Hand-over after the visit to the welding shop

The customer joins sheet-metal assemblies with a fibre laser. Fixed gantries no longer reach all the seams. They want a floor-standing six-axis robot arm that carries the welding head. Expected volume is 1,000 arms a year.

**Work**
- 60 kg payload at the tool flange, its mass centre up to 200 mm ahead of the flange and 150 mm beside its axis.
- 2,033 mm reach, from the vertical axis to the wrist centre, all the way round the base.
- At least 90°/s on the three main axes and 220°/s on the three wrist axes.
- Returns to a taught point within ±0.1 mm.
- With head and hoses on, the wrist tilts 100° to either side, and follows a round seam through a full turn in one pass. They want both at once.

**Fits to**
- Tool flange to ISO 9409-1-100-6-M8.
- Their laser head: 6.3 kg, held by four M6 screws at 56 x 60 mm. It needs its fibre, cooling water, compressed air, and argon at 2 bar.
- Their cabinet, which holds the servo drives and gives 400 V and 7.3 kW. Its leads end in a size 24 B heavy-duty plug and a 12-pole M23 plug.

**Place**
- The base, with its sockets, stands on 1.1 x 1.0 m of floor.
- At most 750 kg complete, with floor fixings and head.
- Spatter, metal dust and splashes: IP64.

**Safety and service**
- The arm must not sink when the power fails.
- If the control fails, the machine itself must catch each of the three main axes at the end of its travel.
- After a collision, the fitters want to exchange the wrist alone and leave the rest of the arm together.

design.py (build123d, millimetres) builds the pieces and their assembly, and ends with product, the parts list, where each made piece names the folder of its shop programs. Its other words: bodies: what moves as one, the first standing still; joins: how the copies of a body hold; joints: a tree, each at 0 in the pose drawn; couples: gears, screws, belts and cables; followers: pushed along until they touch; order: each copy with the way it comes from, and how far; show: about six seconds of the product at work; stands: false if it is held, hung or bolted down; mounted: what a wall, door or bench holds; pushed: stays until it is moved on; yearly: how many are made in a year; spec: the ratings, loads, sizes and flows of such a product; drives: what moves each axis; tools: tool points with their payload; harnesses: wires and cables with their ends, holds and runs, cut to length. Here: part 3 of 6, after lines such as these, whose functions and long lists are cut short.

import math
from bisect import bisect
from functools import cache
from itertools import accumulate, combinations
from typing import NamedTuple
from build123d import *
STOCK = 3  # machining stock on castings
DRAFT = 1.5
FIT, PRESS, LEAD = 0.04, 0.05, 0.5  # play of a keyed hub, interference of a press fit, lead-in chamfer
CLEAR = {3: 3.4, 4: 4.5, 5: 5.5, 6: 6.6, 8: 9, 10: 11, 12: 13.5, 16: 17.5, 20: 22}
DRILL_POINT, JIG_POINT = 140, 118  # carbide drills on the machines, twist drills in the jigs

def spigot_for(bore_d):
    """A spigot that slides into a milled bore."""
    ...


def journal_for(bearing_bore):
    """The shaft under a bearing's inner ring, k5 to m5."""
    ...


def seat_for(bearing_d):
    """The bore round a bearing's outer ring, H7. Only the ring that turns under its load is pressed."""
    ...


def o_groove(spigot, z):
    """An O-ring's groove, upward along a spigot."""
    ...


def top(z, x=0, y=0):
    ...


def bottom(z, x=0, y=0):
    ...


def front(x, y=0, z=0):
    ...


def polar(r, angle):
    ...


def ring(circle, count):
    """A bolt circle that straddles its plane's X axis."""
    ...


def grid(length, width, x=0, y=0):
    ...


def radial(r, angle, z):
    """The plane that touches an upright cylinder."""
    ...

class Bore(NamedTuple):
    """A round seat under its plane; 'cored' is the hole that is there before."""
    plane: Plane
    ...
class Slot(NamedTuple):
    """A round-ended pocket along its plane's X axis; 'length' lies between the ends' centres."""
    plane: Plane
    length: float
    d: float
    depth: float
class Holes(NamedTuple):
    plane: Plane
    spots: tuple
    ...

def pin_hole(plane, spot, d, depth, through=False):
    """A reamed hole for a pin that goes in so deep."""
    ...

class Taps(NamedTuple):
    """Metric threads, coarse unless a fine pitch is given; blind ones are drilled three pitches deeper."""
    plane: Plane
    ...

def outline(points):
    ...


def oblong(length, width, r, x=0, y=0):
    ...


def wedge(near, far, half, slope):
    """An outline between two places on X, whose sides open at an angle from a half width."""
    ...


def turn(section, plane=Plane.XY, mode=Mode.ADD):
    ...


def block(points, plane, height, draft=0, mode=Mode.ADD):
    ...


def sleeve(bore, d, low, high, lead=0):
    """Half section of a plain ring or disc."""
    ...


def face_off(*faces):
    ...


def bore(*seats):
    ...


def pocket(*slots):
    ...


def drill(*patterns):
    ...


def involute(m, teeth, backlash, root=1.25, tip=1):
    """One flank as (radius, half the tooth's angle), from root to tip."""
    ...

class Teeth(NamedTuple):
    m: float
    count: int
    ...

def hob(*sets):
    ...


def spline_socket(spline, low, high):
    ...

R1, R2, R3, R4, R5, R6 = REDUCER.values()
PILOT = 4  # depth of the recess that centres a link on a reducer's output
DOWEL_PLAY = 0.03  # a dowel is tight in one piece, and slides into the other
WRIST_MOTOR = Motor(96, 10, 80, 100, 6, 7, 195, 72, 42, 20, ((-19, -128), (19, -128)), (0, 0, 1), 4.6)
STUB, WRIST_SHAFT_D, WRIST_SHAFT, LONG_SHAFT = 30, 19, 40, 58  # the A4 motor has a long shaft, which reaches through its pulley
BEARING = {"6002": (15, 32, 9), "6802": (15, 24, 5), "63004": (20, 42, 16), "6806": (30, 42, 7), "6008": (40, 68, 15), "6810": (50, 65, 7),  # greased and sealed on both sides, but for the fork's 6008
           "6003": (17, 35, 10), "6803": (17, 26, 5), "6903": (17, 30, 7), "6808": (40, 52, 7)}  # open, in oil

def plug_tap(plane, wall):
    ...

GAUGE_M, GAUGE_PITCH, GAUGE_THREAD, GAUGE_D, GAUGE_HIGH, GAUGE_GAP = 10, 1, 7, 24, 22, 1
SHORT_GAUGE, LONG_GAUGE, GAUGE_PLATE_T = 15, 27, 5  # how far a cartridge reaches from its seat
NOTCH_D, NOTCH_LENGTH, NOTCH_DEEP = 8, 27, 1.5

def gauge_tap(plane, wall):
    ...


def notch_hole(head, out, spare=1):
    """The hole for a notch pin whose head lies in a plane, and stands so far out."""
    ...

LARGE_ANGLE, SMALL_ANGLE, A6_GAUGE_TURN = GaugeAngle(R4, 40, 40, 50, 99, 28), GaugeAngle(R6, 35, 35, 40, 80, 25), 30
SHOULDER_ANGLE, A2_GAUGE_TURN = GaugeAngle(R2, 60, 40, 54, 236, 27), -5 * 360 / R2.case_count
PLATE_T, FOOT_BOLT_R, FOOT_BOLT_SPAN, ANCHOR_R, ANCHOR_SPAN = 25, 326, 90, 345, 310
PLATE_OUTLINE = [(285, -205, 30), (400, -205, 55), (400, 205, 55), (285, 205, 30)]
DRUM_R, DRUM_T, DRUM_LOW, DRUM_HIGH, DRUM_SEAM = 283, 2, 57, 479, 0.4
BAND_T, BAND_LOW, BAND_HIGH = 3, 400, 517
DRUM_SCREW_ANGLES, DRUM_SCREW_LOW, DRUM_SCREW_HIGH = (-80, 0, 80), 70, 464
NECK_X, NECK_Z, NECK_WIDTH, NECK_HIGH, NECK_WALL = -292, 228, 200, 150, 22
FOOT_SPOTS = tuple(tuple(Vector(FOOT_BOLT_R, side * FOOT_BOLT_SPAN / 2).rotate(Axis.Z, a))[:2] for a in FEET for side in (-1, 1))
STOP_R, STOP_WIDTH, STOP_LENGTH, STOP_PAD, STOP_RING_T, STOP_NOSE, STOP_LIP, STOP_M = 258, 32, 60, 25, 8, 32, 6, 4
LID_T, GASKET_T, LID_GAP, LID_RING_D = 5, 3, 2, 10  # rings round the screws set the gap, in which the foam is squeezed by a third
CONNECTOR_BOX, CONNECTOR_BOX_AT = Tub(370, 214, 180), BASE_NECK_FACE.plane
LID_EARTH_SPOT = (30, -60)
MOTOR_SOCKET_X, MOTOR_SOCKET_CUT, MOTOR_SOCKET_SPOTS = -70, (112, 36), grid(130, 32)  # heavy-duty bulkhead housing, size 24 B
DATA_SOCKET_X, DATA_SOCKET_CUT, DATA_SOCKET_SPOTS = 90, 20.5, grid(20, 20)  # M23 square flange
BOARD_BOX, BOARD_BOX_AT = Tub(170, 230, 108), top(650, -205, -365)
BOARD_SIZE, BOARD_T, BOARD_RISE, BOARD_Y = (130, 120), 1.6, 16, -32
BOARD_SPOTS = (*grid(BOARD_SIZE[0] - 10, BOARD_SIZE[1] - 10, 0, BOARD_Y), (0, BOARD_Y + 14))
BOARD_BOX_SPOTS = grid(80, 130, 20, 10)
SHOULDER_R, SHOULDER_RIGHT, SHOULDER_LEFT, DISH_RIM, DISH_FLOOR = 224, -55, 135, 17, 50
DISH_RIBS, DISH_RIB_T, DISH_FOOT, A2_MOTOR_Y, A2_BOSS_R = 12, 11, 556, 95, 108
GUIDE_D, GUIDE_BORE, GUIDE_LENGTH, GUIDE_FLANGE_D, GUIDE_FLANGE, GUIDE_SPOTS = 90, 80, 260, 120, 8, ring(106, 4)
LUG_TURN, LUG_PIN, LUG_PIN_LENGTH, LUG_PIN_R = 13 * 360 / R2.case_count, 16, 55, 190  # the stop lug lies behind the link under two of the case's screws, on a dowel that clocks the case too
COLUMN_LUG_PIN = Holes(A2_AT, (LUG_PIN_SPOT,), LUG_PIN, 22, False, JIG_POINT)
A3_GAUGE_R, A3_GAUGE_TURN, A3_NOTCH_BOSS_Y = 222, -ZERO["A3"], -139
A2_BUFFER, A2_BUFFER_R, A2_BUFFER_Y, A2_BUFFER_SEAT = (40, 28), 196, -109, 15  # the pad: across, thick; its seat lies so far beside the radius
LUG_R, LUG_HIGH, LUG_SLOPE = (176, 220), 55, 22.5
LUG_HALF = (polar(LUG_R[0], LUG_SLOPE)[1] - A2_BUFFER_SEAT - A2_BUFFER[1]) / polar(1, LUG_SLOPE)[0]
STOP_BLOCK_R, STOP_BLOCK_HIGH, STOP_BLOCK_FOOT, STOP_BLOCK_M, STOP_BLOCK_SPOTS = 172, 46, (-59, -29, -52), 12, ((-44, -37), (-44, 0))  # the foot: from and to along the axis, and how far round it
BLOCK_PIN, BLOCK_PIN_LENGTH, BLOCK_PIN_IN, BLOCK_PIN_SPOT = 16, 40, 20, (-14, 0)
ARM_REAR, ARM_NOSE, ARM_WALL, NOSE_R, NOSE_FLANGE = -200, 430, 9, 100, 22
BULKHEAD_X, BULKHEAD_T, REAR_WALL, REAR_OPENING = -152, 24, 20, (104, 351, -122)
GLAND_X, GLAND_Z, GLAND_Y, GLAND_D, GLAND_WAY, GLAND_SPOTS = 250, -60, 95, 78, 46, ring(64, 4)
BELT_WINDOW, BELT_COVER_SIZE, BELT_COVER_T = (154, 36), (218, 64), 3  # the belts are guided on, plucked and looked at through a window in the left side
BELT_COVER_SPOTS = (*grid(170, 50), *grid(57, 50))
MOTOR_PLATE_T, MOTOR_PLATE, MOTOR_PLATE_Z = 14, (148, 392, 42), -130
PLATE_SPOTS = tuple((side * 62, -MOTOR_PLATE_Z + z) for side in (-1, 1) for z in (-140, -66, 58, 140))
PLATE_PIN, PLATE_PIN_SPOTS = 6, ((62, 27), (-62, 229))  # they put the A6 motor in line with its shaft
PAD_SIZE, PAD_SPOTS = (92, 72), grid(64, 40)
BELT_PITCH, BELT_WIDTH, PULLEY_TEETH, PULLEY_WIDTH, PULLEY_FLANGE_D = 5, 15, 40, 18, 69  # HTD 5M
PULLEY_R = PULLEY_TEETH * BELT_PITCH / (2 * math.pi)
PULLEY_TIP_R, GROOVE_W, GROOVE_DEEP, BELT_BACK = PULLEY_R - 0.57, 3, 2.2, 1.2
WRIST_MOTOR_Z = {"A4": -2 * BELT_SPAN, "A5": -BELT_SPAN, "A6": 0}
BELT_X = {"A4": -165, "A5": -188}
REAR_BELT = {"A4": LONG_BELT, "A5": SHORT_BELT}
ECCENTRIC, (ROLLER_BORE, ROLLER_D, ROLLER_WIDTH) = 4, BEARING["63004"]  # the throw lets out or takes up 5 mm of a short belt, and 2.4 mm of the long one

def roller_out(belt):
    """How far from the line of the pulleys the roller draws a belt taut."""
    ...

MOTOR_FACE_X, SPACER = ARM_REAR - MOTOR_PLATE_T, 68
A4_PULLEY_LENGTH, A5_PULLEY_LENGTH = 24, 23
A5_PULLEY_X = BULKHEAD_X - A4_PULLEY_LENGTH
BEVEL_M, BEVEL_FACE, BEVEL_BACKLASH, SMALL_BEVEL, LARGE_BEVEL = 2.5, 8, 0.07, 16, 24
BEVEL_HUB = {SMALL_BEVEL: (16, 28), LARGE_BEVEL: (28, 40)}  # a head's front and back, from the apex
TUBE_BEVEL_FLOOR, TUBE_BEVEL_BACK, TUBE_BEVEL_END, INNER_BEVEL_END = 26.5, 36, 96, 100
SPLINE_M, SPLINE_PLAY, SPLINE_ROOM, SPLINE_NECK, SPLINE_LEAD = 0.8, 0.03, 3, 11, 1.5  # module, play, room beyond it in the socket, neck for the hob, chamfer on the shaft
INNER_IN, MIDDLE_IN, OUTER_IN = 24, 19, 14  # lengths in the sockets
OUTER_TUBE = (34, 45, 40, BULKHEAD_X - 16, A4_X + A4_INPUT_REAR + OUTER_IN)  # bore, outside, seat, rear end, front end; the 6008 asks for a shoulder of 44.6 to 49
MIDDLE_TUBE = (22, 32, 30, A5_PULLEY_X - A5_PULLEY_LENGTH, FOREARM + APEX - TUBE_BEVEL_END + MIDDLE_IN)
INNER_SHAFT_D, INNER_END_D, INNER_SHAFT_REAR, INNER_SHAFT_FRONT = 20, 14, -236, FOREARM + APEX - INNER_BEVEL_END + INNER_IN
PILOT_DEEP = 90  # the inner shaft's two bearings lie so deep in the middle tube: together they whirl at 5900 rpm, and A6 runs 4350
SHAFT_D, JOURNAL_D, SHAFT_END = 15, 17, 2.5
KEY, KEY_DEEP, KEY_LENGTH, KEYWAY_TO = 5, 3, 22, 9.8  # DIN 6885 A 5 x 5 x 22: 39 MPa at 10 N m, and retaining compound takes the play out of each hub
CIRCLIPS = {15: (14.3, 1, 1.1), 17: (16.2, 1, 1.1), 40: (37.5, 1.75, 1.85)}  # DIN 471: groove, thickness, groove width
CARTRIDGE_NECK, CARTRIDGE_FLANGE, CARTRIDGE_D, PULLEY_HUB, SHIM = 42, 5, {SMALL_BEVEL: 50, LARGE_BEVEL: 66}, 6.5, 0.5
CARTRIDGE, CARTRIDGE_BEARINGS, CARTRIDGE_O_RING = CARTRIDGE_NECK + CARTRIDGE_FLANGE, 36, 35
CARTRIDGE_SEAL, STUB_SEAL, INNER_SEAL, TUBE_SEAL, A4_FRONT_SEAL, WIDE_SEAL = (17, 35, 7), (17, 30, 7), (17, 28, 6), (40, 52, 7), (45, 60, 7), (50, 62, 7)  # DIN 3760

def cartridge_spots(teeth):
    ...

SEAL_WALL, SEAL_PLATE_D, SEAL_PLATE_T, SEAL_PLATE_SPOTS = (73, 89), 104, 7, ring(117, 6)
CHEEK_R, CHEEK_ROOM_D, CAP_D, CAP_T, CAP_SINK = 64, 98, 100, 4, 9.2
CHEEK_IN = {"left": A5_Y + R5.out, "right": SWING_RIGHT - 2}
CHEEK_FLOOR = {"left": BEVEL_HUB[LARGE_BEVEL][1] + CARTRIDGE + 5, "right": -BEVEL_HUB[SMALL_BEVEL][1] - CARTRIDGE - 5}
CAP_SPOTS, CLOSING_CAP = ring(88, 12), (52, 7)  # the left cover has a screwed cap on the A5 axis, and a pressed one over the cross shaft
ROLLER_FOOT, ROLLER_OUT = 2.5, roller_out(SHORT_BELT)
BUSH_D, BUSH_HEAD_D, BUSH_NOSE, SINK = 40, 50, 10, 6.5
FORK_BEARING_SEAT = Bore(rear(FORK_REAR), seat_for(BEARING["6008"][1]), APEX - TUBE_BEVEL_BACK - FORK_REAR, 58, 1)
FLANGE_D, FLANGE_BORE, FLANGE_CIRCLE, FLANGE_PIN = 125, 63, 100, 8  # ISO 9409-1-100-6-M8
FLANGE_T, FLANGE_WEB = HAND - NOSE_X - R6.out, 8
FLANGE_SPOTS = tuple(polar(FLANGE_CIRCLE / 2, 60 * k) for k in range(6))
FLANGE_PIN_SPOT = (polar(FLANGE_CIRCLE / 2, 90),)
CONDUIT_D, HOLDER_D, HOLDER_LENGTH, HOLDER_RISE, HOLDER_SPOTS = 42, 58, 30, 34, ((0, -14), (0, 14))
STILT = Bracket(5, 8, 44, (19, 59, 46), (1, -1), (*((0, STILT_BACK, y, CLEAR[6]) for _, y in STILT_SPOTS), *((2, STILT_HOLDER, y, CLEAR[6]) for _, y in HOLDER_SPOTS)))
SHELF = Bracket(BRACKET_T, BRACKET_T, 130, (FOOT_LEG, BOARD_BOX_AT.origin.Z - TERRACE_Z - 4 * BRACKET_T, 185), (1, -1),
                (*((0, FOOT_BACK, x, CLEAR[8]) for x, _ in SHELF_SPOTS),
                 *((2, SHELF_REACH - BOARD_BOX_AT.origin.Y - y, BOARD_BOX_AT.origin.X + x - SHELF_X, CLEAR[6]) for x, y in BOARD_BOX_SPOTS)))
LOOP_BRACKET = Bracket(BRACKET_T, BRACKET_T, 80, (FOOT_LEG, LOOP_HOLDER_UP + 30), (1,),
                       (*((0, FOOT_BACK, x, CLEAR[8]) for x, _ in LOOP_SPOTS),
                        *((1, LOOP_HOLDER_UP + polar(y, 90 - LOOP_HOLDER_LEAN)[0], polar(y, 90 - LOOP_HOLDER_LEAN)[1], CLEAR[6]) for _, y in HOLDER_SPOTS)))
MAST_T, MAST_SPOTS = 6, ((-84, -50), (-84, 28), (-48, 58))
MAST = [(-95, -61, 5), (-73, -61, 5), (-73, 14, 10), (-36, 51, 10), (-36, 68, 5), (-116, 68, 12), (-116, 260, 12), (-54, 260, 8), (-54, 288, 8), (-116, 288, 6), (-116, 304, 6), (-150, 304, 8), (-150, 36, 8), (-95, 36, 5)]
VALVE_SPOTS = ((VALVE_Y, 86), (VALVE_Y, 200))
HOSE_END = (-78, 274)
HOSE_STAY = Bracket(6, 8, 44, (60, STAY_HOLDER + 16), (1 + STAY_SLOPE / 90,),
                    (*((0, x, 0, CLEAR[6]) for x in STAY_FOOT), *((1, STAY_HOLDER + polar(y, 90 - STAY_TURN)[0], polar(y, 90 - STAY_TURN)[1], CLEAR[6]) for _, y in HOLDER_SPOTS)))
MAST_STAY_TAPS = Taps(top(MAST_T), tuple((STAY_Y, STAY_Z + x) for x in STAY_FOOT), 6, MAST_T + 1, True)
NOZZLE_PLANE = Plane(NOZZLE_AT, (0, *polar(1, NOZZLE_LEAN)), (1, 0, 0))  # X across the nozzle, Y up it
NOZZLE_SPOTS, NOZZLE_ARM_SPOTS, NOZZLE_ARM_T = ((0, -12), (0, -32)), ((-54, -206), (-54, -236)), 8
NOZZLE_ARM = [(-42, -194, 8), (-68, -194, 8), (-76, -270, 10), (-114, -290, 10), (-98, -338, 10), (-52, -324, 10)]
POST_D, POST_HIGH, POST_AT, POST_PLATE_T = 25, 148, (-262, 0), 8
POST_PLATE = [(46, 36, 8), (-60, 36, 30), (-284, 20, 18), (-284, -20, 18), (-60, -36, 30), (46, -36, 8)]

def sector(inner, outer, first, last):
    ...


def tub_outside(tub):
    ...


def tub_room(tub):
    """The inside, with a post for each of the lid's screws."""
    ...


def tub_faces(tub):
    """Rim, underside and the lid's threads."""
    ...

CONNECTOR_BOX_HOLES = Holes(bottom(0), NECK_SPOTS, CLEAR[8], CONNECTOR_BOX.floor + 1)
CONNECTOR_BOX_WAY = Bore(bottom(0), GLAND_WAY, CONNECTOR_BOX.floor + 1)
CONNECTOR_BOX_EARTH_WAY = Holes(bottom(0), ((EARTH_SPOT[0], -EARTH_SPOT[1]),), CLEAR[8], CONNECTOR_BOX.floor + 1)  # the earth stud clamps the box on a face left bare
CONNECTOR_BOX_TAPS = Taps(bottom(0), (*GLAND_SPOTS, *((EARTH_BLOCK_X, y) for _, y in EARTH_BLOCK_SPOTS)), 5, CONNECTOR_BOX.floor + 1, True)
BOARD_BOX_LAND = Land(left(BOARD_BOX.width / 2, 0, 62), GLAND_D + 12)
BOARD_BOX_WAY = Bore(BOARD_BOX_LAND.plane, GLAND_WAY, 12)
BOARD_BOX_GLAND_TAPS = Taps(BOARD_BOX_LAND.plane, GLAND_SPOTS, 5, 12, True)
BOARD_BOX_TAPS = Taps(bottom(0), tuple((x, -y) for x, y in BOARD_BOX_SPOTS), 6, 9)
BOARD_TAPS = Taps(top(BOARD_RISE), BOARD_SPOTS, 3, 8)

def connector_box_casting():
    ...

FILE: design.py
@cache
def make_connector_box():
    *faces, lid_taps = tub_faces(CONNECTOR_BOX)
    with BuildPart() as box:
        add(connector_box_casting())
        face_off(*faces)
        bore(CONNECTOR_BOX_WAY)
        drill(lid_taps, CONNECTOR_BOX_HOLES, CONNECTOR_BOX_EARTH_WAY, CONNECTOR_BOX_TAPS)
    return box.part


@cache
def board_box_casting():
    tub = BOARD_BOX
    with BuildPart() as box:
        add(tub_outside(tub))
        block(oblong(GLAND_D + 8, 18, 5, 0, 4.5 - tub.width / 2), bottom(tub.high + STOCK), tub.high + 2 * STOCK, DRAFT)
        add(tub_room(tub), mode=Mode.SUBTRACT)
        for spot in BOARD_SPOTS:
            turn([(0, 2), (6, 2), (5, BOARD_RISE), (0, BOARD_RISE)], top(0, *spot))
        for spot in BOARD_BOX_SPOTS:
            turn([(0, 2), (9, 2), (8, 14.5, 2), (0, 14.5)], top(0, *spot))
    return box.part


@cache
def make_board_box():
    *faces, lid_taps = tub_faces(BOARD_BOX)
    with BuildPart() as box:
        add(board_box_casting())
        face_off(*faces, BOARD_BOX_LAND)
        bore(BOARD_BOX_WAY)
        drill(lid_taps, BOARD_BOX_GLAND_TAPS, BOARD_BOX_TAPS, BOARD_TAPS)
    return box.part


# ================================================================ plates and sheet
class Plate(NamedTuple):
    """A flat blank on Z = 0: round holes as (x, y, diameter), windows as outlines, and what is drilled or tapped after cutting."""
    t: float
    edge: list
    holes: tuple = ()
    windows: tuple = ()
    drilled: tuple = ()


def holes_at(spots, d, x=0, y=0):
    return tuple((x + u, y + v, d) for u, v in spots)


def disc(d):
    return oblong(d, d, d / 2)


def lid(tub, t, holes=(), windows=(), drilled=()):
    return Plate(t, oblong(tub.length, tub.width, 10), (*holes_at(tub.lid_spots, CLEAR[5]), *holes), windows, drilled)


def gasket(tub):
    x, y, post, window = tub.length / 2 - tub.wall, tub.width / 2 - tub.wall, tub.post - tub.wall + 8, []
    for i, j, flip in ((1, 1, 1), (-1, 1, -1), (-1, -1, 1), (1, -1, -1)):
        window += [(i * x, j * (y - post)), (i * (x - post), j * y)][::flip]
        window += [(i * u, j * (y - v)) for u, v in ((16, 0), (7, 14), (-7, 14), (-16, 0)) if tub.long and flip > 0]
    return Plate(GASKET_T, oblong(tub.length, tub.width, 10), holes_at(tub.lid_spots, LID_RING_D), (window,))


def through_taps(t, spots, m, x=0):
    return Taps(top(t, x), spots, m, t + 1, True)


NOZZLE_ARM_HOLES = (*NOZZLE_ARM_SPOTS, *(tuple(NOZZLE_PLANE.from_local_coords(spot))[1:] for spot in NOZZLE_SPOTS))
FLOOR_PLATE = Plate(PLATE_T, PLATE_OUTLINE, holes_at(((0, -ANCHOR_SPAN / 2), (0, ANCHOR_SPAN / 2)), 22, ANCHOR_R), (), (through_taps(PLATE_T, FOOT_SPOTS[:2], 20),))
CONNECTOR_LID = lid(CONNECTOR_BOX, LID_T, ((DATA_SOCKET_X, 0, DATA_SOCKET_CUT), (*LID_EARTH_SPOT, CLEAR[8])), (oblong(*MOTOR_SOCKET_CUT, 3, MOTOR_SOCKET_X),),
                    (through_taps(LID_T, MOTOR_SOCKET_SPOTS, 4, MOTOR_SOCKET_X), through_taps(LID_T, DATA_SOCKET_SPOTS, 3, DATA_SOCKET_X)))
BOARD_LID = lid(BOARD_BOX, LID_T)
CONNECTOR_GASKET, BOARD_GASKET = gasket(CONNECTOR_BOX), gasket(BOARD_BOX)
COVER_CAP = Plate(CAP_T, disc(CAP_D))
CAP_HOLES = Holes(top(CAP_T), CAP_SPOTS, CLEAR[4], CAP_T + 1)
VALVE_MAST = Plate(MAST_T, MAST, (*holes_at((*MAST_SPOTS, *VALVE_SPOTS), CLEAR[6]), *holes_at([(y, x) for x, y in HOLDER_SPOTS], CLEAR[6], *HOSE_END)), drilled=(MAST_STAY_TAPS,))
NOZZLE_BRACKET = Plate(NOZZLE_ARM_T, NOZZLE_ARM, drilled=(Holes(top(NOZZLE_ARM_T), NOZZLE_ARM_HOLES, CLEAR[5], NOZZLE_ARM_T + 1),))
POST_FOOT = Plate(POST_PLATE_T, POST_PLATE, (*holes_at(PAD_SPOTS, CLEAR[8]), (*POST_AT, CLEAR[10])))
STOP_RING_R, RING_ARC = R1.flange_d / 2 + 16, 87  # the ring's rim is four such arcs, and a nose between their ends
RING_CORNERS = [(*polar(STOP_RING_R / math.cos(math.radians(RING_ARC / 2)), 180 + k * RING_ARC), STOP_RING_R) for k in (-1.5, -0.5, 0.5, 1.5)]
RING_END = polar(1, 180 - 2 * RING_ARC)
RING_NOSE = [((STOP_RING_R - RING_END[1] * STOP_NOSE / 2) / RING_END[0], STOP_NOSE / 2, 1), (STOP_R + STOP_WIDTH / 2 - STOP_LIP, STOP_NOSE / 2, STOP_NOSE / 2)]
TRAILING_RING = Plate(STOP_RING_T, [*RING_CORNERS, *((x, -y, r) for x, y, r in RING_NOSE), *RING_NOSE[::-1]], ((0, 0, R1.flange_d + 0.8),), (),
                      (Taps(front(RING_NOSE[1][0], 0, STOP_RING_T / 2), ((0, 0),), STOP_M, 12, point=JIG_POINT),))
BOARD = Plate(BOARD_T, oblong(*BOARD_SIZE, 3), holes_at(BOARD_SPOTS, 3.2, 0, -BOARD_Y))
BELT_COVER = Plate(BELT_COVER_T, oblong(*BELT_COVER_SIZE, 13), holes_at(BELT_COVER_SPOTS, CLEAR[4]))
SHIMS = {teeth: Plate(SHIM, disc(d + 22), ((0, 0, d + 0.4), *holes_at(cartridge_spots(teeth), CLEAR[5]))) for teeth, d in CARTRIDGE_D.items()}  # the thickness is picked for the backlash


def gauge_plate(unit, r):
    """It lies under two screws of a main reducer's case, and carries a cartridge at the radius r."""
    spots = (x, y), _ = unit.spots_at(0)
    half = [(x - 10, y + 9.5, 4), (x + 12, y + 9.5, 6), (r + 13, 10, 8)]
    return Plate(GAUGE_PLATE_T, [*((u, -v, c) for u, v, c in half), *half[::-1]], (), (),
                 (Holes(top(GAUGE_PLATE_T), spots, unit.case_m + 0.2, GAUGE_PLATE_T + 1), gauge_tap(top(GAUGE_PLATE_T, r), GAUGE_PLATE_T)))


ELBOW_GAUGE_PLATE = gauge_plate(R3, A3_GAUGE_R)


def cut_plate(plate):
    with BuildPart() as blank:
        with BuildSketch():
            add(outline(plate.edge))
            for x, y, d in plate.holes:
                with Locations((x, y)):
                    Circle(d / 2, mode=Mode.SUBTRACT)
            for window in plate.windows:
                add(outline(window), mode=Mode.SUBTRACT)
        extrude(amount=plate.t)
        if plate.drilled:
            drill(*plate.drilled)
    return blank.part


def bend_strip(bracket):
    t, half = bracket.t, bracket.width / 2
    with BuildPart() as strip:
        for k, length in enumerate(bracket.legs):
            leg, free = bracket.leg(k), (5 * (k == 0), 5 * (k == len(bracket.bends)))
            block([(0, -half, free[0]), (length, -half, free[1]), (length, half, free[1]), (0, half, free[0])], leg, t)
            if k < len(bracket.bends):
                way = bracket.bends[k]
                end = Face(Wire.make_polygon([leg.from_local_coords((length, y, z)) for y, z in ((-half, 0), (half, 0), (half, t), (-half, t))]))
                revolve(end, Axis(leg.from_local_coords((length, 0, t + bracket.radius if way > 0 else -bracket.radius)), leg.y_dir * -way), 90 * abs(way))
        drill(*(Holes(bracket.leg(k).offset(t), ((x, y),), d, t + 0.5) for k, x, y, d in bracket.holes))
    return strip.part


class Shell(NamedTuple):
    """Half a rolled drum, facing +X. Its screws lie at DRUM_SCREW_ANGLES; a window is half its angle, its foot and its head."""
    r: float
    t: float
    low: float
    high: float
    screws: tuple
    window: tuple = ()
    hole: float = 7


FRONT_DRUM = Shell(DRUM_R, DRUM_T, DRUM_LOW, DRUM_HIGH, (DRUM_SCREW_LOW, DRUM_SCREW_HIGH))
REAR_DRUM = FRONT_DRUM._replace(window=(22, NECK_Z - NECK_HIGH / 2 - 4, NECK_Z + NECK_HIGH / 2 + 4))
DRUM_BAND = Shell(DRUM_R + DRUM_T + 0.05, BAND_T, BAND_LOW, BAND_HIGH, (DRUM_SCREW_HIGH,))


def roll_shell(shell):
    with BuildPart() as drum:
        extrude(top(shell.low) * Face(sector(shell.r, shell.r + shell.t, DRUM_SEAM - 90, 90 - DRUM_SEAM)), shell.high - shell.low, dir=(0, 0, 1))
        if shell.window:
            half, foot, head = shell.window
            extrude(top(foot) * Face(sector(shell.r - 5, shell.r + 10, -half, half)), head - foot, dir=(0, 0, 1), mode=Mode.SUBTRACT)
        drill(*(Holes(radial(shell.r + shell.t, a, z), ((0, 0),), shell.hole, shell.t + 1) for a in DRUM_SCREW_ANGLES for z in shell.screws))
    return drum.part


@cache
def make_floor_plate():
    return cut_plate(FLOOR_PLATE)


@cache
def make_connector_lid():
    return cut_plate(CONNECTOR_LID)


@cache
def make_board_lid():
    return cut_plate(BOARD_LID)


@cache
def make_connector_gasket():
    return cut_plate(CONNECTOR_GASKET)


@cache
def make_board_gasket():
    return cut_plate(BOARD_GASKET)


@cache
def make_cover_cap():
    with BuildPart() as cap:
        add(cut_plate(COVER_CAP))
        with Locations(*((x, y, CAP_T) for x, y in CAP_SPOTS)):
            CounterSinkHole(CAP_HOLES.d / 2, CAP_SINK / 2, counter_sink_angle=90)
    return cap.part


@cache
def make_valve_mast():
    return cut_plate(VALVE_MAST)


@cache
def make_nozzle_bracket():
    return cut_plate(NOZZLE_BRACKET)


@cache
def make_post_foot():
    return cut_plate(POST_FOOT)


@cache
def make_trailing_ring():
    return cut_plate(TRAILING_RING)


@cache
def make_belt_cover():
    return cut_plate(BELT_COVER)


@cache
def make_small_shim():
    return cut_plate(SHIMS[SMALL_BEVEL])


@cache
def make_large_shim():
    return cut_plate(SHIMS[LARGE_BEVEL])


@cache
def make_elbow_gauge_plate():
    return cut_plate(ELBOW_GAUGE_PLATE)


@cache
def make_resolver_board():
    return cut_plate(BOARD)


@cache
def make_cable_stilt():
    return bend_strip(STILT)


@cache
def make_box_shelf():
    return bend_strip(SHELF)


@cache
def make_hose_stay():
    return bend_strip(HOSE_STAY)


@cache
def make_loop_bracket():
    return bend_strip(LOOP_BRACKET)


@cache
def make_front_drum_cover():
    return roll_shell(FRONT_DRUM)


@cache
def make_rear_drum_cover():
    return roll_shell(REAR_DRUM)


@cache
def make_drum_band():
    return roll_shell(DRUM_BAND)


# ================================================================ turned pieces
GUIDE_TUBE = [(GUIDE_BORE / 2, -GUIDE_LENGTH + GUIDE_FLANGE, -2), (spigot_for(GUIDE_D) / 2, -GUIDE_LENGTH + GUIDE_FLANGE, -2), (spigot_for(GUIDE_D) / 2, 0), (GUIDE_FLANGE_D / 2, 0, -LEAD),
              (GUIDE_FLANGE_D / 2, GUIDE_FLANGE, -LEAD), (GUIDE_BORE / 2, GUIDE_FLANGE, -1)]
GUIDE_HOLES = Holes(top(GUIDE_FLANGE), GUIDE_SPOTS, CLEAR[5], GUIDE_FLANGE + 1)


@cache
def make_guide_tube():
    with BuildPart() as tube:
        turn(GUIDE_TUBE)
        drill(GUIDE_HOLES)
    return tube.part


GEAR_TEETH, GEAR_WEB, GEAR_SPOTS, GEAR_RISE = Teeth(2.5, 96, 22, 47), 30, ring(130, 6), 5
CENTRE_GEAR = [(48, 0), (R1.hub_d / 2, 0), (R1.hub_d / 2, -3, -LEAD), (82, -3, -1), (82, GEAR_TEETH.low), (GEAR_TEETH.tip / 2, GEAR_TEETH.low, -1),
               (GEAR_TEETH.tip / 2, GEAR_TEETH.high, -1), (98, GEAR_TEETH.high, -1), (98, GEAR_WEB), (48, GEAR_WEB, -1)]
GEAR_HOLES = Holes(top(GEAR_WEB), GEAR_SPOTS, CLEAR[8], GEAR_WEB + 1)


@cache
def make_centre_gear():
    with BuildPart() as gear:
        turn(CENTRE_GEAR)
        hob(GEAR_TEETH)
        drill(GEAR_HOLES)
    return gear.part


SPLINE, PINION_NECK = Teeth(1.5, 16, 0, STUB), 19
PINION_REACH = A2_MOTOR_Y - SHOULDER_RIGHT - R2.tail
A1_PINION_TEETH, INPUT_TEETH = Teeth(2.5, 24, 46, 72), SPLINE._replace(low=PINION_REACH, high=PINION_REACH + 32)


# The overhung A1 pinion is centred in the motor's shaft on two ground pilots, 30 apart, and its shoulder is drawn onto the shaft's end: that alone holds 69 N m by friction.
# Pilots and spline are bonded, so it has no play
NOSE_PILOT, MOUTH_PILOT, PINION_SHOULDER = (18, 8), (30, 7), 38  # the bores in the motor's shaft: across, deep
A1_SPLINE = SPLINE._replace(low=1, high=STUB - MOUTH_PILOT[1] - SPLINE_NECK, backlash=0.04)
PINION_NOSE, PINION_COLLAR = (NOSE_PILOT[0] - 0.02, 1 - NOSE_PILOT[1], A1_SPLINE.low), (MOUTH_PILOT[0] - 0.02, STUB - MOUTH_PILOT[1], STUB)


def pinion_section(head, *stem):
    return [(CLEAR[8] / 2, stem[0][1]), *stem, (head.tip / 2, head.low), (head.tip / 2, head.high, -1), (CLEAR[8] / 2, head.high)]


A1_PINION = pinion_section(A1_PINION_TEETH, (PINION_NOSE[0] / 2, PINION_NOSE[1], -LEAD), (PINION_NOSE[0] / 2, A1_SPLINE.low), (SPLINE.tip / 2, A1_SPLINE.low, -1), (SPLINE.tip / 2, A1_SPLINE.high),
                           (PINION_NECK / 2, A1_SPLINE.high), (PINION_NECK / 2, PINION_COLLAR[1]), (PINION_COLLAR[0] / 2, PINION_COLLAR[1], -LEAD), (PINION_COLLAR[0] / 2, STUB),
                           (PINION_SHOULDER / 2, STUB), (PINION_SHOULDER / 2, A1_PINION_TEETH.low))
INPUT_PINION = pinion_section(INPUT_TEETH, (SPLINE.tip / 2, 0, -1), (SPLINE.tip / 2, SPLINE.high), (PINION_NECK / 2, SPLINE.high), (PINION_NECK / 2, INPUT_TEETH.low))


@cache
def make_a1_pinion():
    with BuildPart() as pinion:
        turn(A1_PINION)
        hob(A1_PINION_TEETH, A1_SPLINE)
    return pinion.part


@cache
def make_input_pinion():
    with BuildPart() as pinion:
        turn(INPUT_PINION)
        hob(SPLINE, INPUT_TEETH)
    return pinion.part


def stepped(bore, *steps, nose=LEAD):
    """Half section of a shaft from (diameter, from, to), chamfered at both ends."""
    rim = [point for d, low, high in steps for point in ((d / 2, low), (d / 2, high))]
    return [(bore / 2, steps[0][1]), (*rim[0], -LEAD), *rim[1:-1], (*rim[-1], -nose), (bore / 2, steps[-1][2])]


def spline_end(teeth):
    """The steps of a spline, and of the neck into which its hob runs out."""
    return (teeth.root - 0.2, teeth.low - SPLINE_NECK, teeth.low), (teeth.tip, teeth.low, teeth.high)


OUTER_LENGTH, MIDDLE_LENGTH, INNER_LENGTH = OUTER_TUBE[4] - OUTER_TUBE[3], MIDDLE_TUBE[4] - MIDDLE_TUBE[3], INNER_SHAFT_FRONT - INNER_SHAFT_REAR
OUTER_SPLINE, MIDDLE_SPLINE, INNER_SPLINE = (Teeth(SPLINE_M, count, length - long, length, SPLINE_PLAY)
                                             for count, long, length in ((50, OUTER_IN, OUTER_LENGTH), (38, MIDDLE_IN, MIDDLE_LENGTH), (14, INNER_IN, INNER_LENGTH)))
OUTER_SEAT, OUTER_SEAT_END, MIDDLE_SEAT, MIDDLE_SEAT_END = journal_for(OUTER_TUBE[2]), 31, journal_for(MIDDLE_TUBE[2]), 30
OUTER_SHAFT = stepped(OUTER_TUBE[0], (OUTER_SEAT, 0, OUTER_SEAT_END), (OUTER_TUBE[1], OUTER_SEAT_END, OUTER_SPLINE.low - SPLINE_NECK), *spline_end(OUTER_SPLINE), nose=SPLINE_LEAD)


@cache
def make_outer_shaft():
    with BuildPart() as tube:
        turn(OUTER_SHAFT)
        hob(OUTER_SPLINE)
    return tube.part


PILOT_SEAT, PILOT_WIDTH, PILOT_FLOAT = seat_for(BEARING["6802"][1]), BEARING["6802"][2], 2  # the front bearing floats
PILOT_LAND, PILOT_WAY = 12, 24.5  # the way to each seat is wider than the bearing, also where the pulley's press closes it by 0.04


def tube_seat(end, way, deep):
    """The bore for one of the inner shaft's bearings in an end of the middle tube."""
    floor, land = end + way * deep, end + way * (deep - PILOT_LAND)
    return [(MIDDLE_TUBE[0] / 2, floor), (PILOT_SEAT / 2, floor), (PILOT_SEAT / 2, land), (PILOT_WAY / 2, land - way), (PILOT_WAY / 2, end, -LEAD)][::way]


MIDDLE_SHAFT = [*tube_seat(0, 1, PILOT_DEEP),
                *stepped(0, (MIDDLE_SEAT, 0, MIDDLE_SEAT_END), (MIDDLE_TUBE[1], MIDDLE_SEAT_END, MIDDLE_SPLINE.low - SPLINE_NECK), *spline_end(MIDDLE_SPLINE), nose=SPLINE_LEAD)[1:-1],
                *tube_seat(MIDDLE_LENGTH, -1, PILOT_DEEP + PILOT_FLOAT)]


@cache
def make_middle_shaft():
    with BuildPart() as tube:
        turn(MIDDLE_SHAFT)
        hob(MIDDLE_SPLINE)
    return tube.part


SLIP_D, SEAT_D, BEVEL_SEAT_D, TRACK_D, COLLAR_D = SHAFT_D - FIT, journal_for(SHAFT_D), journal_for(JOURNAL_D), JOURNAL_D - FIT, 20.5
PULLEY_END = PULLEY_HUB + PULLEY_WIDTH
REAR_PILOT, FRONT_PILOT = MIDDLE_TUBE[3] + PILOT_DEEP - INNER_SHAFT_REAR, MIDDLE_TUBE[4] - PILOT_DEEP - INNER_SHAFT_REAR  # the shoulders of the inner shaft
INNER_SHAFT = stepped(0, (INNER_END_D - FIT, 0, REAR_PILOT - PILOT_WIDTH), (SEAT_D, REAR_PILOT - PILOT_WIDTH, REAR_PILOT), (INNER_SHAFT_D, REAR_PILOT, FRONT_PILOT),
                      (SEAT_D, FRONT_PILOT, FRONT_PILOT + PILOT_WIDTH), (INNER_END_D - FIT, FRONT_PILOT + PILOT_WIDTH, INNER_SPLINE.low - SPLINE_NECK), *spline_end(INNER_SPLINE), nose=SPLINE_LEAD)


@cache
def make_inner_shaft():
    with BuildPart() as shaft:
        turn(INNER_SHAFT)
        hob(INNER_SPLINE)
    return shaft.part


def clip_groove(d, at):
    """The step of a circlip's groove beyond a hub or ring that ends at 'at'."""
    groove, _, width = CIRCLIPS[d]
    return groove, at, at + width


def pulley_end(at):
    """The steps of a shaft's end that carries a cheek pulley."""
    groove = clip_groove(SHAFT_D, at + PULLEY_END)
    return (SLIP_D, at, groove[1]), groove, (SLIP_D, groove[2], groove[1] + SHAFT_END)

def keyseat(z):
    return Slot(Plane((SHAFT_D / 2, 0, z), (0, 0, 1), (1, 0, 0)), KEY_LENGTH - KEY, KEY, KEY_DEEP)


STUB_FOOT, STUB_BEARING, STUB_PULLEY = -BUSH_NOSE - 2, -1, BEARING["6002"][2] - 1
STUB_SHAFT = stepped(0, (SLIP_D, STUB_FOOT - KEY_LENGTH - 2, STUB_FOOT), (TRACK_D, STUB_FOOT, STUB_BEARING), (SEAT_D, STUB_BEARING, STUB_PULLEY), *pulley_end(STUB_PULLEY))
STUB_KEYSEATS = [keyseat(STUB_FOOT - KEY_LENGTH / 2 - 1), keyseat(STUB_PULLEY + PULLEY_END / 2)]
STUB_TAP = Taps(top(STUB_SHAFT[-1][1]), ((0, 0),), 6, 12, point=JIG_POINT)


@cache
def make_stub_shaft():
    with BuildPart() as shaft:
        turn(STUB_SHAFT)
        pocket(*STUB_KEYSEATS)
        drill(STUB_TAP)
    return shaft.part


CARTRIDGE_SEAT, CARTRIDGE_WIDTH = seat_for(BEARING["6003"][1]), BEARING["6003"][2]


def cartridge_section(teeth):
    r, seat, under, far = spigot_for(CARTRIDGE_D[teeth]) / 2, CARTRIDGE_SEAT / 2, CARTRIDGE_NECK + SHIM, CARTRIDGE_BEARINGS - CARTRIDGE_WIDTH
    return [(seat, 0.5, -0.3), (r, 0.5, -2.5), *o_groove(CARTRIDGE_D[teeth], CARTRIDGE_O_RING), (r, under), (r + 11, under, -LEAD), (r + 11, CARTRIDGE, -LEAD), (seat, CARTRIDGE, -LEAD),
            (seat, far), (seat - 2, far), (seat - 2, CARTRIDGE_WIDTH), (seat, CARTRIDGE_WIDTH)]


def cartridge_holes(teeth):
    return Holes(top(CARTRIDGE), cartridge_spots(teeth), CLEAR[5], CARTRIDGE_FLANGE + 1)


def cartridge_jacks(teeth):
    return Taps(top(CARTRIDGE), tuple(polar(math.hypot(*cartridge_spots(teeth)[0]), a) for a in (0, 180)), 5, CARTRIDGE_FLANGE + 1, True)


def flanged_sleeve(teeth):
    with BuildPart() as cartridge:
        turn(cartridge_section(teeth))
        drill(cartridge_holes(teeth), cartridge_jacks(teeth))
    return cartridge.part


@cache
def make_small_cartridge():
    return flanged_sleeve(SMALL_BEVEL)


@cache
def make_large_cartridge():
    return flanged_sleeve(LARGE_BEVEL)


BUSH_HIGH, BUSH_R, BUSH_SEAT, BUSH_STEP = CHEEK_FLOOR["left"] - CHEEK_IN["left"], (BUSH_D - FIT) / 2, seat_for(BEARING["6002"][1]), STUB_BEARING - 1
BUSH_HEAD_R, BUSH_TAPS = (BUSH_HEAD_D - FIT) / 2, Taps(top(BUSH_HIGH), ring(41, 3), 5, 8, point=JIG_POINT)
CENTRING_BUSH = [(STUB_SEAL[1] / 2, -BUSH_NOSE), (BUSH_R, -BUSH_NOSE, -LEAD), (BUSH_R, 0), (BUSH_HEAD_R, 0, -LEAD), (BUSH_HEAD_R, BUSH_HIGH, -LEAD), (BUSH_SEAT / 2, BUSH_HIGH, -LEAD),
                 (BUSH_SEAT / 2, BUSH_STEP), (STUB_SEAL[1] / 2, BUSH_STEP, -LEAD)]


@cache
def make_centring_bush():
    with BuildPart() as bush:
        turn(CENTRING_BUSH)
        drill(BUSH_TAPS)
    return bush.part


def eccentric_section(foot):
    return stepped(0, (25, 0, foot), (journal_for(ROLLER_BORE), foot, foot + ROLLER_WIDTH))


ECCENTRIC_HIGH = ROLLER_FOOT + ROLLER_WIDTH
ECCENTRIC_HOLE = Holes(top(ECCENTRIC_HIGH), ((-ECCENTRIC, 0),), CLEAR[5], ECCENTRIC_HIGH + 1)
ECCENTRIC_KEY_HOLE = Holes(top(ECCENTRIC_HIGH), ((5.5, 0),), 3, 6, False)  # for the pin that turns it
IDLER_FOOT = {axis: x - ROLLER_WIDTH // 2 - ARM_REAR for axis, x in BELT_X.items()}
IDLER_TAP, IDLER_STUD = Taps(bottom(0), ECCENTRIC_HOLE.spots, 6, 14), (35, 12)  # a post is turned by the socket of its stud, from outside the motor plate: length, and how far it goes in


@cache
def make_belt_eccentric():
    with BuildPart() as eccentric:
        turn(eccentric_section(ROLLER_FOOT))
        drill(ECCENTRIC_HOLE, ECCENTRIC_KEY_HOLE)
    return eccentric.part


def idler_post(axis):
    with BuildPart() as post:
        turn(eccentric_section(IDLER_FOOT[axis]))
        drill(IDLER_TAP)
    return post.part


@cache
def make_a4_idler_post():
    return idler_post("A4")


@cache
def make_a5_idler_post():
    return idler_post("A5")


CARRIER_D, CARRIER_LENGTH = BEARING["6008"][1], FORK_BEARING_SEAT.depth - BEARING["6008"][2]
CARRIER_PILOT, CARRIER_WALL, CARRIER_O_RING, CARRIER_SEAT, CARRIER_SEAT_END = 5, (4, 17), 12, seat_for(BEARING["6808"][1]), 36  # the wall parts the A4 reducer's seal from the fork's
# Carrier and 6008 stand 0.5 short of the floor of the reducer's recess, so that the fork's face closes. A shim there is picked by measure, 0.1 to 0.9 thick,
# and leaves the bearing 0 to 0.05 of end play
CARRIER_SHIM = (55, CARRIER_D, 0.5)  # DIN 988
SEAL_CARRIER = [(A4_FRONT_SEAL[1] / 2, -CARRIER_PILOT, -LEAD), (spigot_for(CARRIER_D) / 2, -CARRIER_PILOT, -1), *o_groove(CARRIER_D, CARRIER_O_RING), (spigot_for(CARRIER_D) / 2, CARRIER_LENGTH, -1),
                (29, CARRIER_LENGTH), (29, CARRIER_SEAT_END), (CARRIER_SEAT / 2, CARRIER_SEAT_END, -1), (CARRIER_SEAT / 2, CARRIER_WALL[1]), (24, CARRIER_WALL[1]), (24, CARRIER_WALL[0]),
                (A4_FRONT_SEAL[1] / 2, CARRIER_WALL[0])]


@cache
def make_seal_carrier():
    with BuildPart() as carrier:
        turn(SEAL_CARRIER)
    return carrier.part


SEAL_PLATE_R, SEAL_PLATE_NOSE, SEAL_PLATE_STEP = 64, SEAL_WALL[1] - SEAL_WALL[0], 8
SEAL_PLATE = [(27, -SEAL_PLATE_T, -1), (SEAL_PLATE_R, -SEAL_PLATE_T, -LEAD), (SEAL_PLATE_R, 0), (spigot_for(SEAL_PLATE_D) / 2, 0), *o_groove(SEAL_PLATE_D, SEAL_PLATE_STEP),
              (spigot_for(SEAL_PLATE_D) / 2, SEAL_PLATE_NOSE, -1), (WIDE_SEAL[1] / 2, SEAL_PLATE_NOSE, -LEAD), (WIDE_SEAL[1] / 2, SEAL_PLATE_STEP), (27, SEAL_PLATE_STEP)]
SEAL_PLATE_HOLES = Holes(bottom(-SEAL_PLATE_T), SEAL_PLATE_SPOTS, CLEAR[5], SEAL_PLATE_T + 1)


@cache
def make_seal_plate():
    with BuildPart() as plate:
        turn(SEAL_PLATE)
        drill(SEAL_PLATE_HOLES)
    return plate.part


NOTCH_PIN = sleeve(0, NOTCH_D - FIT, -NOTCH_LENGTH, 0, LEAD)


@cache
def make_notch_pin():
    with BuildPart() as pin:
        turn(NOTCH_PIN)
        block([(0, -NOTCH_DEEP), (2 * NOTCH_DEEP, NOTCH_DEEP), (-2 * NOTCH_DEEP, NOTCH_DEEP)], front(-NOTCH_D), 2 * NOTCH_D, mode=Mode.SUBTRACT)
    return pin.part


def groove_belt_teeth(low, high):
    """HTD 5M grooves round a pulley."""
    floor = PULLEY_TIP_R - GROOVE_DEEP
    groove = outline([(floor, -GROOVE_W / 2, GROOVE_W / 2), (PULLEY_R + 1, -GROOVE_W / 2), (PULLEY_R + 1, GROOVE_W / 2), (floor, GROOVE_W / 2, GROOVE_W / 2)])
    add([Solid.extrude(groove.moved(Pos(0, 0, low) * Rot(0, 0, (k + 0.5) * 360 / PULLEY_TEETH)), (0, 0, high - low)) for k in range(PULLEY_TEETH)], mode=Mode.SUBTRACT)


def pulley_rim(nose, hub, belt_at, length):
    low, high = belt_at - BELT_WIDTH / 2 - 0.5, belt_at + BELT_WIDTH / 2 + 0.5
    return [(nose / 2, 0), (nose / 2, 1), (hub / 2, 1), (hub / 2, low), (PULLEY_TIP_R, low), (PULLEY_TIP_R, high), (hub / 2, high), (hub / 2, length, -LEAD)]


A4_BELT_AT, A5_BELT_AT = BULKHEAD_X - BELT_X["A4"], A5_PULLEY_X - BELT_X["A5"]
OUTER_HUB, MIDDLE_HUB, TUBE_BEARING_SEAT = OUTER_SEAT - PRESS, MIDDLE_SEAT - PRESS, seat_for(BEARING["6806"][1])  # the hubs are pressed on cold, on the bench
A4_PULLEY = [(OUTER_HUB / 2, 0, -LEAD), *pulley_rim(47, 52, A4_BELT_AT, A4_PULLEY_LENGTH), (TUBE_BEARING_SEAT / 2, A4_PULLEY_LENGTH, -0.3),
             (TUBE_BEARING_SEAT / 2, A4_PULLEY_LENGTH - BEARING["6806"][2]), (OUTER_HUB / 2, A4_PULLEY_LENGTH - BEARING["6806"][2])]
A5_PULLEY = [(MIDDLE_HUB / 2, 0, -LEAD), *pulley_rim(33.5, 42, A5_BELT_AT, A5_PULLEY_LENGTH), (MIDDLE_HUB / 2, A5_PULLEY_LENGTH, -LEAD)]


@cache
def make_a4_tube_pulley():
    with BuildPart() as pulley:
        turn(A4_PULLEY)
        groove_belt_teeth(0, A4_PULLEY_LENGTH)
    return pulley.part


@cache
def make_a5_tube_pulley():
    with BuildPart() as pulley:
        turn(A5_PULLEY)
        groove_belt_teeth(0, A5_PULLEY_LENGTH)
    return pulley.part


def cone_point(teeth, rise, scale=1):
    """(radius, height) on a mitre gear's back cone, 'rise' above the pitch circle, scaled toward the apex."""
    r = BEVEL_M * teeth / 2
    return scale * (r + rise / math.sqrt(2)), scale * (r - rise / math.sqrt(2))


def toe(teeth):
    return 1 - BEVEL_FACE / math.hypot(*cone_point(teeth, 0))


def bevel_rim(teeth, floor):
    """From the dish in front, over the teeth, to the back face."""
    tip = cone_point(teeth, BEVEL_M, toe(teeth))
    return [(tip[0] + tip[1] - floor, floor), tip, cone_point(teeth, BEVEL_M), cone_point(teeth, -2 * BEVEL_M)]


def bevel_head(teeth):
    floor, back = BEVEL_HUB[teeth]
    rim = bevel_rim(teeth, floor)
    return [(0, floor), *rim, (COLLAR_D / 2, rim[-1][1]), (COLLAR_D / 2, back)]


def shank(*steps):
    """A shaft's outside from a shoulder to its chamfered end."""
    return [(steps[0][0] / 2, steps[0][1]), *stepped(0, *steps)[2:-1]]


def bevel_steps(teeth):
    """Bearing seat, circlip groove, seal track and pulley end of a cartridge's gear."""
    back = BEVEL_HUB[teeth][1]
    groove = clip_groove(JOURNAL_D, back + CARTRIDGE_BEARINGS)
    return (BEVEL_SEAT_D, back, groove[1]), groove, (TRACK_D, groove[2], back + CARTRIDGE), *pulley_end(back + CARTRIDGE)


def bevel_section(teeth):
    steps = bevel_steps(teeth)
    return [*bevel_head(teeth), *shank(*steps), (0, steps[-1][2])]


def bevel_keyseat(teeth):
    return keyseat(BEVEL_HUB[teeth][1] + CARTRIDGE + PULLEY_END / 2)


def socket_bore(spline):
    return spline.m * (spline.count - 1.75)


# The inner bevel runs in two bearings inside the tube bevel, and that in two in the fork. Heights are from the apex
INNER_BEARINGS, INNER_SEAL_AT, TUBE_REAR_BEARING = {"6903": BEVEL_HUB[SMALL_BEVEL][1], "6803": 56}, 65, 72
TUBE_SOCKET_FLOOR, INNER_SOCKET_FLOOR, INNER_MOUTH = TUBE_BEVEL_END - MIDDLE_IN - SPLINE_ROOM, INNER_BEVEL_END - INNER_IN - SPLINE_ROOM, 14
INNER_GROOVE, TUBE_GROOVE = clip_groove(JOURNAL_D, INNER_BEARINGS["6803"] + BEARING["6803"][2]), clip_groove(BEARING["6008"][0], TUBE_BEVEL_BACK + BEARING["6008"][2])
INNER_BEVEL_STEPS = (BEVEL_SEAT_D, INNER_BEARINGS["6903"], INNER_GROOVE[1]), INNER_GROOVE, (TRACK_D, INNER_GROOVE[2], INNER_BEVEL_END)
INNER_SOCKET = Holes(top(INNER_BEVEL_END), ((0, 0),), 10, INNER_IN + SPLINE_ROOM + 5, False, JIG_POINT)  # wide of the fillets in the roots of the spline
INNER_BEVEL = [*bevel_head(SMALL_BEVEL), *shank(*INNER_BEVEL_STEPS), (0, INNER_BEVEL_END)]
TUBE_BEVEL_D, FRONT_SEAT, REAR_SEAT = journal_for(BEARING["6008"][0]), *(seat_for(BEARING[name][1]) for name in INNER_BEARINGS)
FRONT_SEAT_END = INNER_BEARINGS["6903"] + BEARING["6903"][2]
TUBE_BEVEL = [(FRONT_SEAT / 2, TUBE_BEVEL_FLOOR, -LEAD), *bevel_rim(LARGE_BEVEL, TUBE_BEVEL_FLOOR), (23.5, cone_point(LARGE_BEVEL, -2 * BEVEL_M)[1]), (23.5, TUBE_BEVEL_BACK),
              *shank((TUBE_BEVEL_D, TUBE_BEVEL_BACK, TUBE_GROOVE[1]), TUBE_GROOVE, (TUBE_BEVEL_D, TUBE_GROOVE[2], TUBE_BEVEL_END)),
              (socket_bore(MIDDLE_SPLINE) / 2, TUBE_BEVEL_END, -2), (socket_bore(MIDDLE_SPLINE) / 2, INNER_SEAL_AT + INNER_SEAL[2] + 1), (INNER_SEAL[1] / 2, INNER_SEAL_AT + INNER_SEAL[2]),
              (INNER_SEAL[1] / 2, INNER_SEAL_AT), (REAR_SEAT / 2, INNER_SEAL_AT, -0.3), (REAR_SEAT / 2, INNER_BEARINGS["6803"]), (12, INNER_BEARINGS["6803"]), (12, FRONT_SEAT_END),
              (FRONT_SEAT / 2, FRONT_SEAT_END)]
BEVEL_ROOT, BEVEL_PHASE = 1.2 * BEVEL_M, 0.25  # a quarter pitch off the keyway, so that two like gears mesh key to key


def bevel_flank(teeth):
    """A tooth gap's flank at the heel, as (across the gap, rise above the pitch cone): the involute of the back cone's spur gear."""
    virtual = teeth * math.sqrt(2)
    r = BEVEL_M * virtual / 2
    flank = [polar(radius, 180 / virtual - half) for radius, half in involute(BEVEL_M, virtual, BEVEL_BACKLASH, 0.62, 1.15)[-3:]]
    return [(y, x - r) for x, y in flank]


def bevel_teeth(teeth):
    def at(side, rise, scale):
        r, z = cone_point(teeth, rise, scale)
        return Vector(r, side * scale, z)
    flank, wires = bevel_flank(teeth), []
    for scale in (toe(teeth) - 0.12, 1.1):
        a, b = ([at(way * side, rise, scale) for side, rise in flank] for way in (1, -1))
        wires.append(Wire([Edge.make_three_point_arc(*a), Edge.make_line(a[2], b[2]), Edge.make_three_point_arc(*b[::-1]), Edge.make_three_point_arc(b[0], at(0, -BEVEL_ROOT, scale), a[0])]))
    gap = Solid.make_loft(wires, True)
    add([gap.moved(Rot(0, 0, (k + BEVEL_PHASE) * 360 / teeth)) for k in range(teeth)], mode=Mode.SUBTRACT)


def keyway(low, high, width=KEY, to=KEYWAY_TO):
    block(grid(to, width, to / 2), top(low), high - low, mode=Mode.SUBTRACT)


def mitre_gear(teeth):
    with BuildPart() as gear:
        turn(bevel_section(teeth))
        bevel_teeth(teeth)
        pocket(bevel_keyseat(teeth))
    return gear.part


@cache
def make_small_bevel_gear():
    return mitre_gear(SMALL_BEVEL)


@cache
def make_large_bevel_gear():
    return mitre_gear(LARGE_BEVEL)


@cache
def make_tube_bevel_gear():
    with BuildPart() as gear:
        turn(TUBE_BEVEL)
        bevel_teeth(LARGE_BEVEL)
        spline_socket(MIDDLE_SPLINE, TUBE_SOCKET_FLOOR, TUBE_BEVEL_END)
    return gear.part


@cache
def make_inner_bevel_gear():
    with BuildPart() as gear:
        turn(INNER_BEVEL)
        bevel_teeth(SMALL_BEVEL)
        drill(INNER_SOCKET)
        turn([(0, -INNER_MOUTH / 2), (INNER_MOUTH / 2, 0), (0, 0)], top(INNER_BEVEL_END), Mode.SUBTRACT)
        spline_socket(INNER_SPLINE, INNER_SOCKET_FLOOR, INNER_BEVEL_END)
    return gear.part


TOOL_FLANGE = [(0, 0), (R6.out_d / 2, 0), (R6.out_d / 2, -PILOT, -LEAD), (FLANGE_D / 2, -PILOT, -1), (FLANGE_D / 2, FLANGE_T, -1.5), (FLANGE_BORE / 2, FLANGE_T, -1),
               (FLANGE_BORE / 2, FLANGE_WEB), (0, FLANGE_WEB)]
FLANGE_HOLES = Holes(top(FLANGE_WEB), R6.out_spots, CLEAR[R6.out_m], FLANGE_WEB + 1)
FLANGE_TAPS = Taps(top(FLANGE_T), FLANGE_SPOTS, 8, FLANGE_T + PILOT + 1, True)
FLANGE_PIN_HOLE = Holes(top(FLANGE_T), FLANGE_PIN_SPOT, FLANGE_PIN, FLANGE_T + PILOT + 1)
FLANGE_OUT_PIN = pin_hole(top(FLANGE_WEB), R6.out_pin, R6.pin + DOWEL_PLAY, FLANGE_WEB, True)
A6_NOTCH = radial(SMALL_ANGLE.r - SHORT_GAUGE - GAUGE_GAP, A6_GAUGE_TURN, R6.flange + SMALL_ANGLE.rise - R6.out)
FLANGE_NOTCH_HOLE = notch_hole(A6_NOTCH, math.hypot(A6_NOTCH.origin.X, A6_NOTCH.origin.Y) - FLANGE_D / 2)


@cache
def make_tool_flange():
    with BuildPart() as flange:
        turn(TOOL_FLANGE)
        drill(FLANGE_HOLES, FLANGE_TAPS, FLANGE_PIN_HOLE, FLANGE_OUT_PIN, FLANGE_NOTCH_HOLE)
    return flange.part


HOSE_POST, POST_TAP = sleeve(0, POST_D, 0, POST_HIGH, 1), Taps(bottom(0), ((0, 0),), 10, 20)


@cache
def make_hose_post():
    with BuildPart() as post:
        turn(HOSE_POST)
        drill(POST_TAP)
    return post.part


# ================================================================ milled pieces
MOTOR_PLATE_EDGE = oblong(*MOTOR_PLATE, 0, -MOTOR_PLATE_Z)
MOTOR_PLATE_BORES = [Bore(top(MOTOR_PLATE_T, 0, -z), WRIST_MOTOR.spigot, MOTOR_PLATE_T + 1) for z in WRIST_MOTOR_Z.values()]
MOTOR_PLATE_TAPS = Taps(top(MOTOR_PLATE_T), tuple((x, y - z) for z in WRIST_MOTOR_Z.values() for x, y in WRIST_MOTOR.spots), WRIST_MOTOR.m, MOTOR_PLATE_T + 1, True)
IDLER_SPOTS = {axis: (roller_out(belt), belt[2] + ECCENTRIC) for axis, belt in REAR_BELT.items()}
MOTOR_PLATE_HOLES = Holes(top(MOTOR_PLATE_T), (*PLATE_SPOTS, *IDLER_SPOTS.values()), CLEAR[6], MOTOR_PLATE_T + 1)
MOTOR_PLATE_PINS = Holes(top(MOTOR_PLATE_T), PLATE_PIN_SPOTS, PLATE_PIN + 0.05, MOTOR_PLATE_T + 1)


@cache
def make_motor_plate():
    with BuildPart() as plate:
        block(MOTOR_PLATE_EDGE, Plane.XY, MOTOR_PLATE_T)
        bore(*MOTOR_PLATE_BORES)
        drill(MOTOR_PLATE_TAPS, MOTOR_PLATE_HOLES, MOTOR_PLATE_PINS)
    return plate.part


SPACER_R = 57
MOTOR_SPACER = [(30, -4, -LEAD), (spigot_for(WRIST_MOTOR.spigot) / 2, -4, -LEAD), (spigot_for(WRIST_MOTOR.spigot) / 2, 0), (SPACER_R, 0, -1), (SPACER_R, SPACER, -1),
                (WRIST_MOTOR.spigot / 2, SPACER, -LEAD), (WRIST_MOTOR.spigot / 2, SPACER - 5), (30, SPACER - 5)]
SPACER_HOLES = Holes(top(SPACER), WRIST_MOTOR.spots, CLEAR[WRIST_MOTOR.m], SPACER + 1)
COUPLING, CLAMP_R, CLAMP_AT = (40, 5, 63), 14.5, (12, 56)  # across, and its ends; the radius and the places of its two clamp screws. All from the motor's flange
SPACER_PLUG = plug_tap(front(SPACER_R - 1, -CLAMP_R, SPACER - CLAMP_AT[1]), 36)  # the key reaches the shaft's clamp screw through it


@cache
def make_motor_spacer():
    with BuildPart() as spacer:
        turn(MOTOR_SPACER)
        drill(SPACER_HOLES, SPACER_PLUG)
    return spacer.part


STOP_BLOCK_GRIP = 25
STOP_BLOCK_EDGE = [(A2_BUFFER[0] / 2, -A2_BUFFER_SEAT, 2), (A2_BUFFER[0] / 2, A2_BUFFER_SEAT, 2), (STOP_BLOCK_FOOT[0], A2_BUFFER_SEAT, 8), (STOP_BLOCK_FOOT[0], STOP_BLOCK_FOOT[2], 12),
                   (STOP_BLOCK_FOOT[1], STOP_BLOCK_FOOT[2], 12), (STOP_BLOCK_FOOT[1], -A2_BUFFER_SEAT, 8.5)]
STOP_BLOCK_HOLES = Holes(top(STOP_BLOCK_HIGH), STOP_BLOCK_SPOTS, CLEAR[STOP_BLOCK_M], STOP_BLOCK_HIGH + 1)
STOP_BLOCK_SINKS = [Bore(top(STOP_BLOCK_HIGH, *spot), 20, STOP_BLOCK_HIGH - STOP_BLOCK_GRIP, 0, 0) for spot in STOP_BLOCK_SPOTS]
STOP_BLOCK_PIN = pin_hole(bottom(0), BLOCK_PIN_SPOT, BLOCK_PIN + DOWEL_PLAY, BLOCK_PIN_LENGTH - BLOCK_PIN_IN)
A2_NOTCH = top(SHOULDER_ANGLE.r - SHORT_GAUGE - GAUGE_GAP - STOP_BLOCK_R, SHOULDER_RIGHT - R2.flange - SHOULDER_ANGLE.rise - A2_BUFFER_Y)
STOP_BLOCK_NOTCH_HOLE = notch_hole(A2_NOTCH, A2_NOTCH.origin.Z - STOP_BLOCK_HIGH)._replace(point=DRILL_POINT)


@cache
def make_stop_block():
    with BuildPart() as stop:
        block(STOP_BLOCK_EDGE, Plane.XY, STOP_BLOCK_HIGH)
        bore(*STOP_BLOCK_SINKS)
        drill(STOP_BLOCK_HOLES, STOP_BLOCK_PIN, STOP_BLOCK_NOTCH_HOLE)
    return stop.part


LUG_EDGE, LUG_GRIP, LUG_PIN_IN = wedge(*LUG_R, LUG_HALF, LUG_SLOPE), 40, COLUMN_LUG_PIN.depth - 2
LUG_HOLES = Holes(top(LUG_HIGH), R2.spots_at(0), CLEAR[R2.case_m], LUG_HIGH + 1)
LUG_SINKS = [Bore(top(LUG_HIGH, *spot), 17, LUG_HIGH - LUG_GRIP, 0, 0) for spot in LUG_HOLES.spots]
LUG_PIN_HOLE = pin_hole(bottom(0), (LUG_PIN_R, 0), LUG_PIN + DOWEL_PLAY, LUG_PIN_LENGTH - LUG_PIN_IN - R2.flange)


@cache
def make_stop_lug():
    with BuildPart() as lug:
        block(LUG_EDGE, Plane.XY, LUG_HIGH)
        bore(*LUG_SINKS)
        drill(LUG_HOLES, LUG_PIN_HOLE)
    return lug.part


STOP_INNER, STOP_OUTER, DOG_GRIP = STOP_R - STOP_WIDTH / 2, STOP_R + STOP_WIDTH / 2, 8
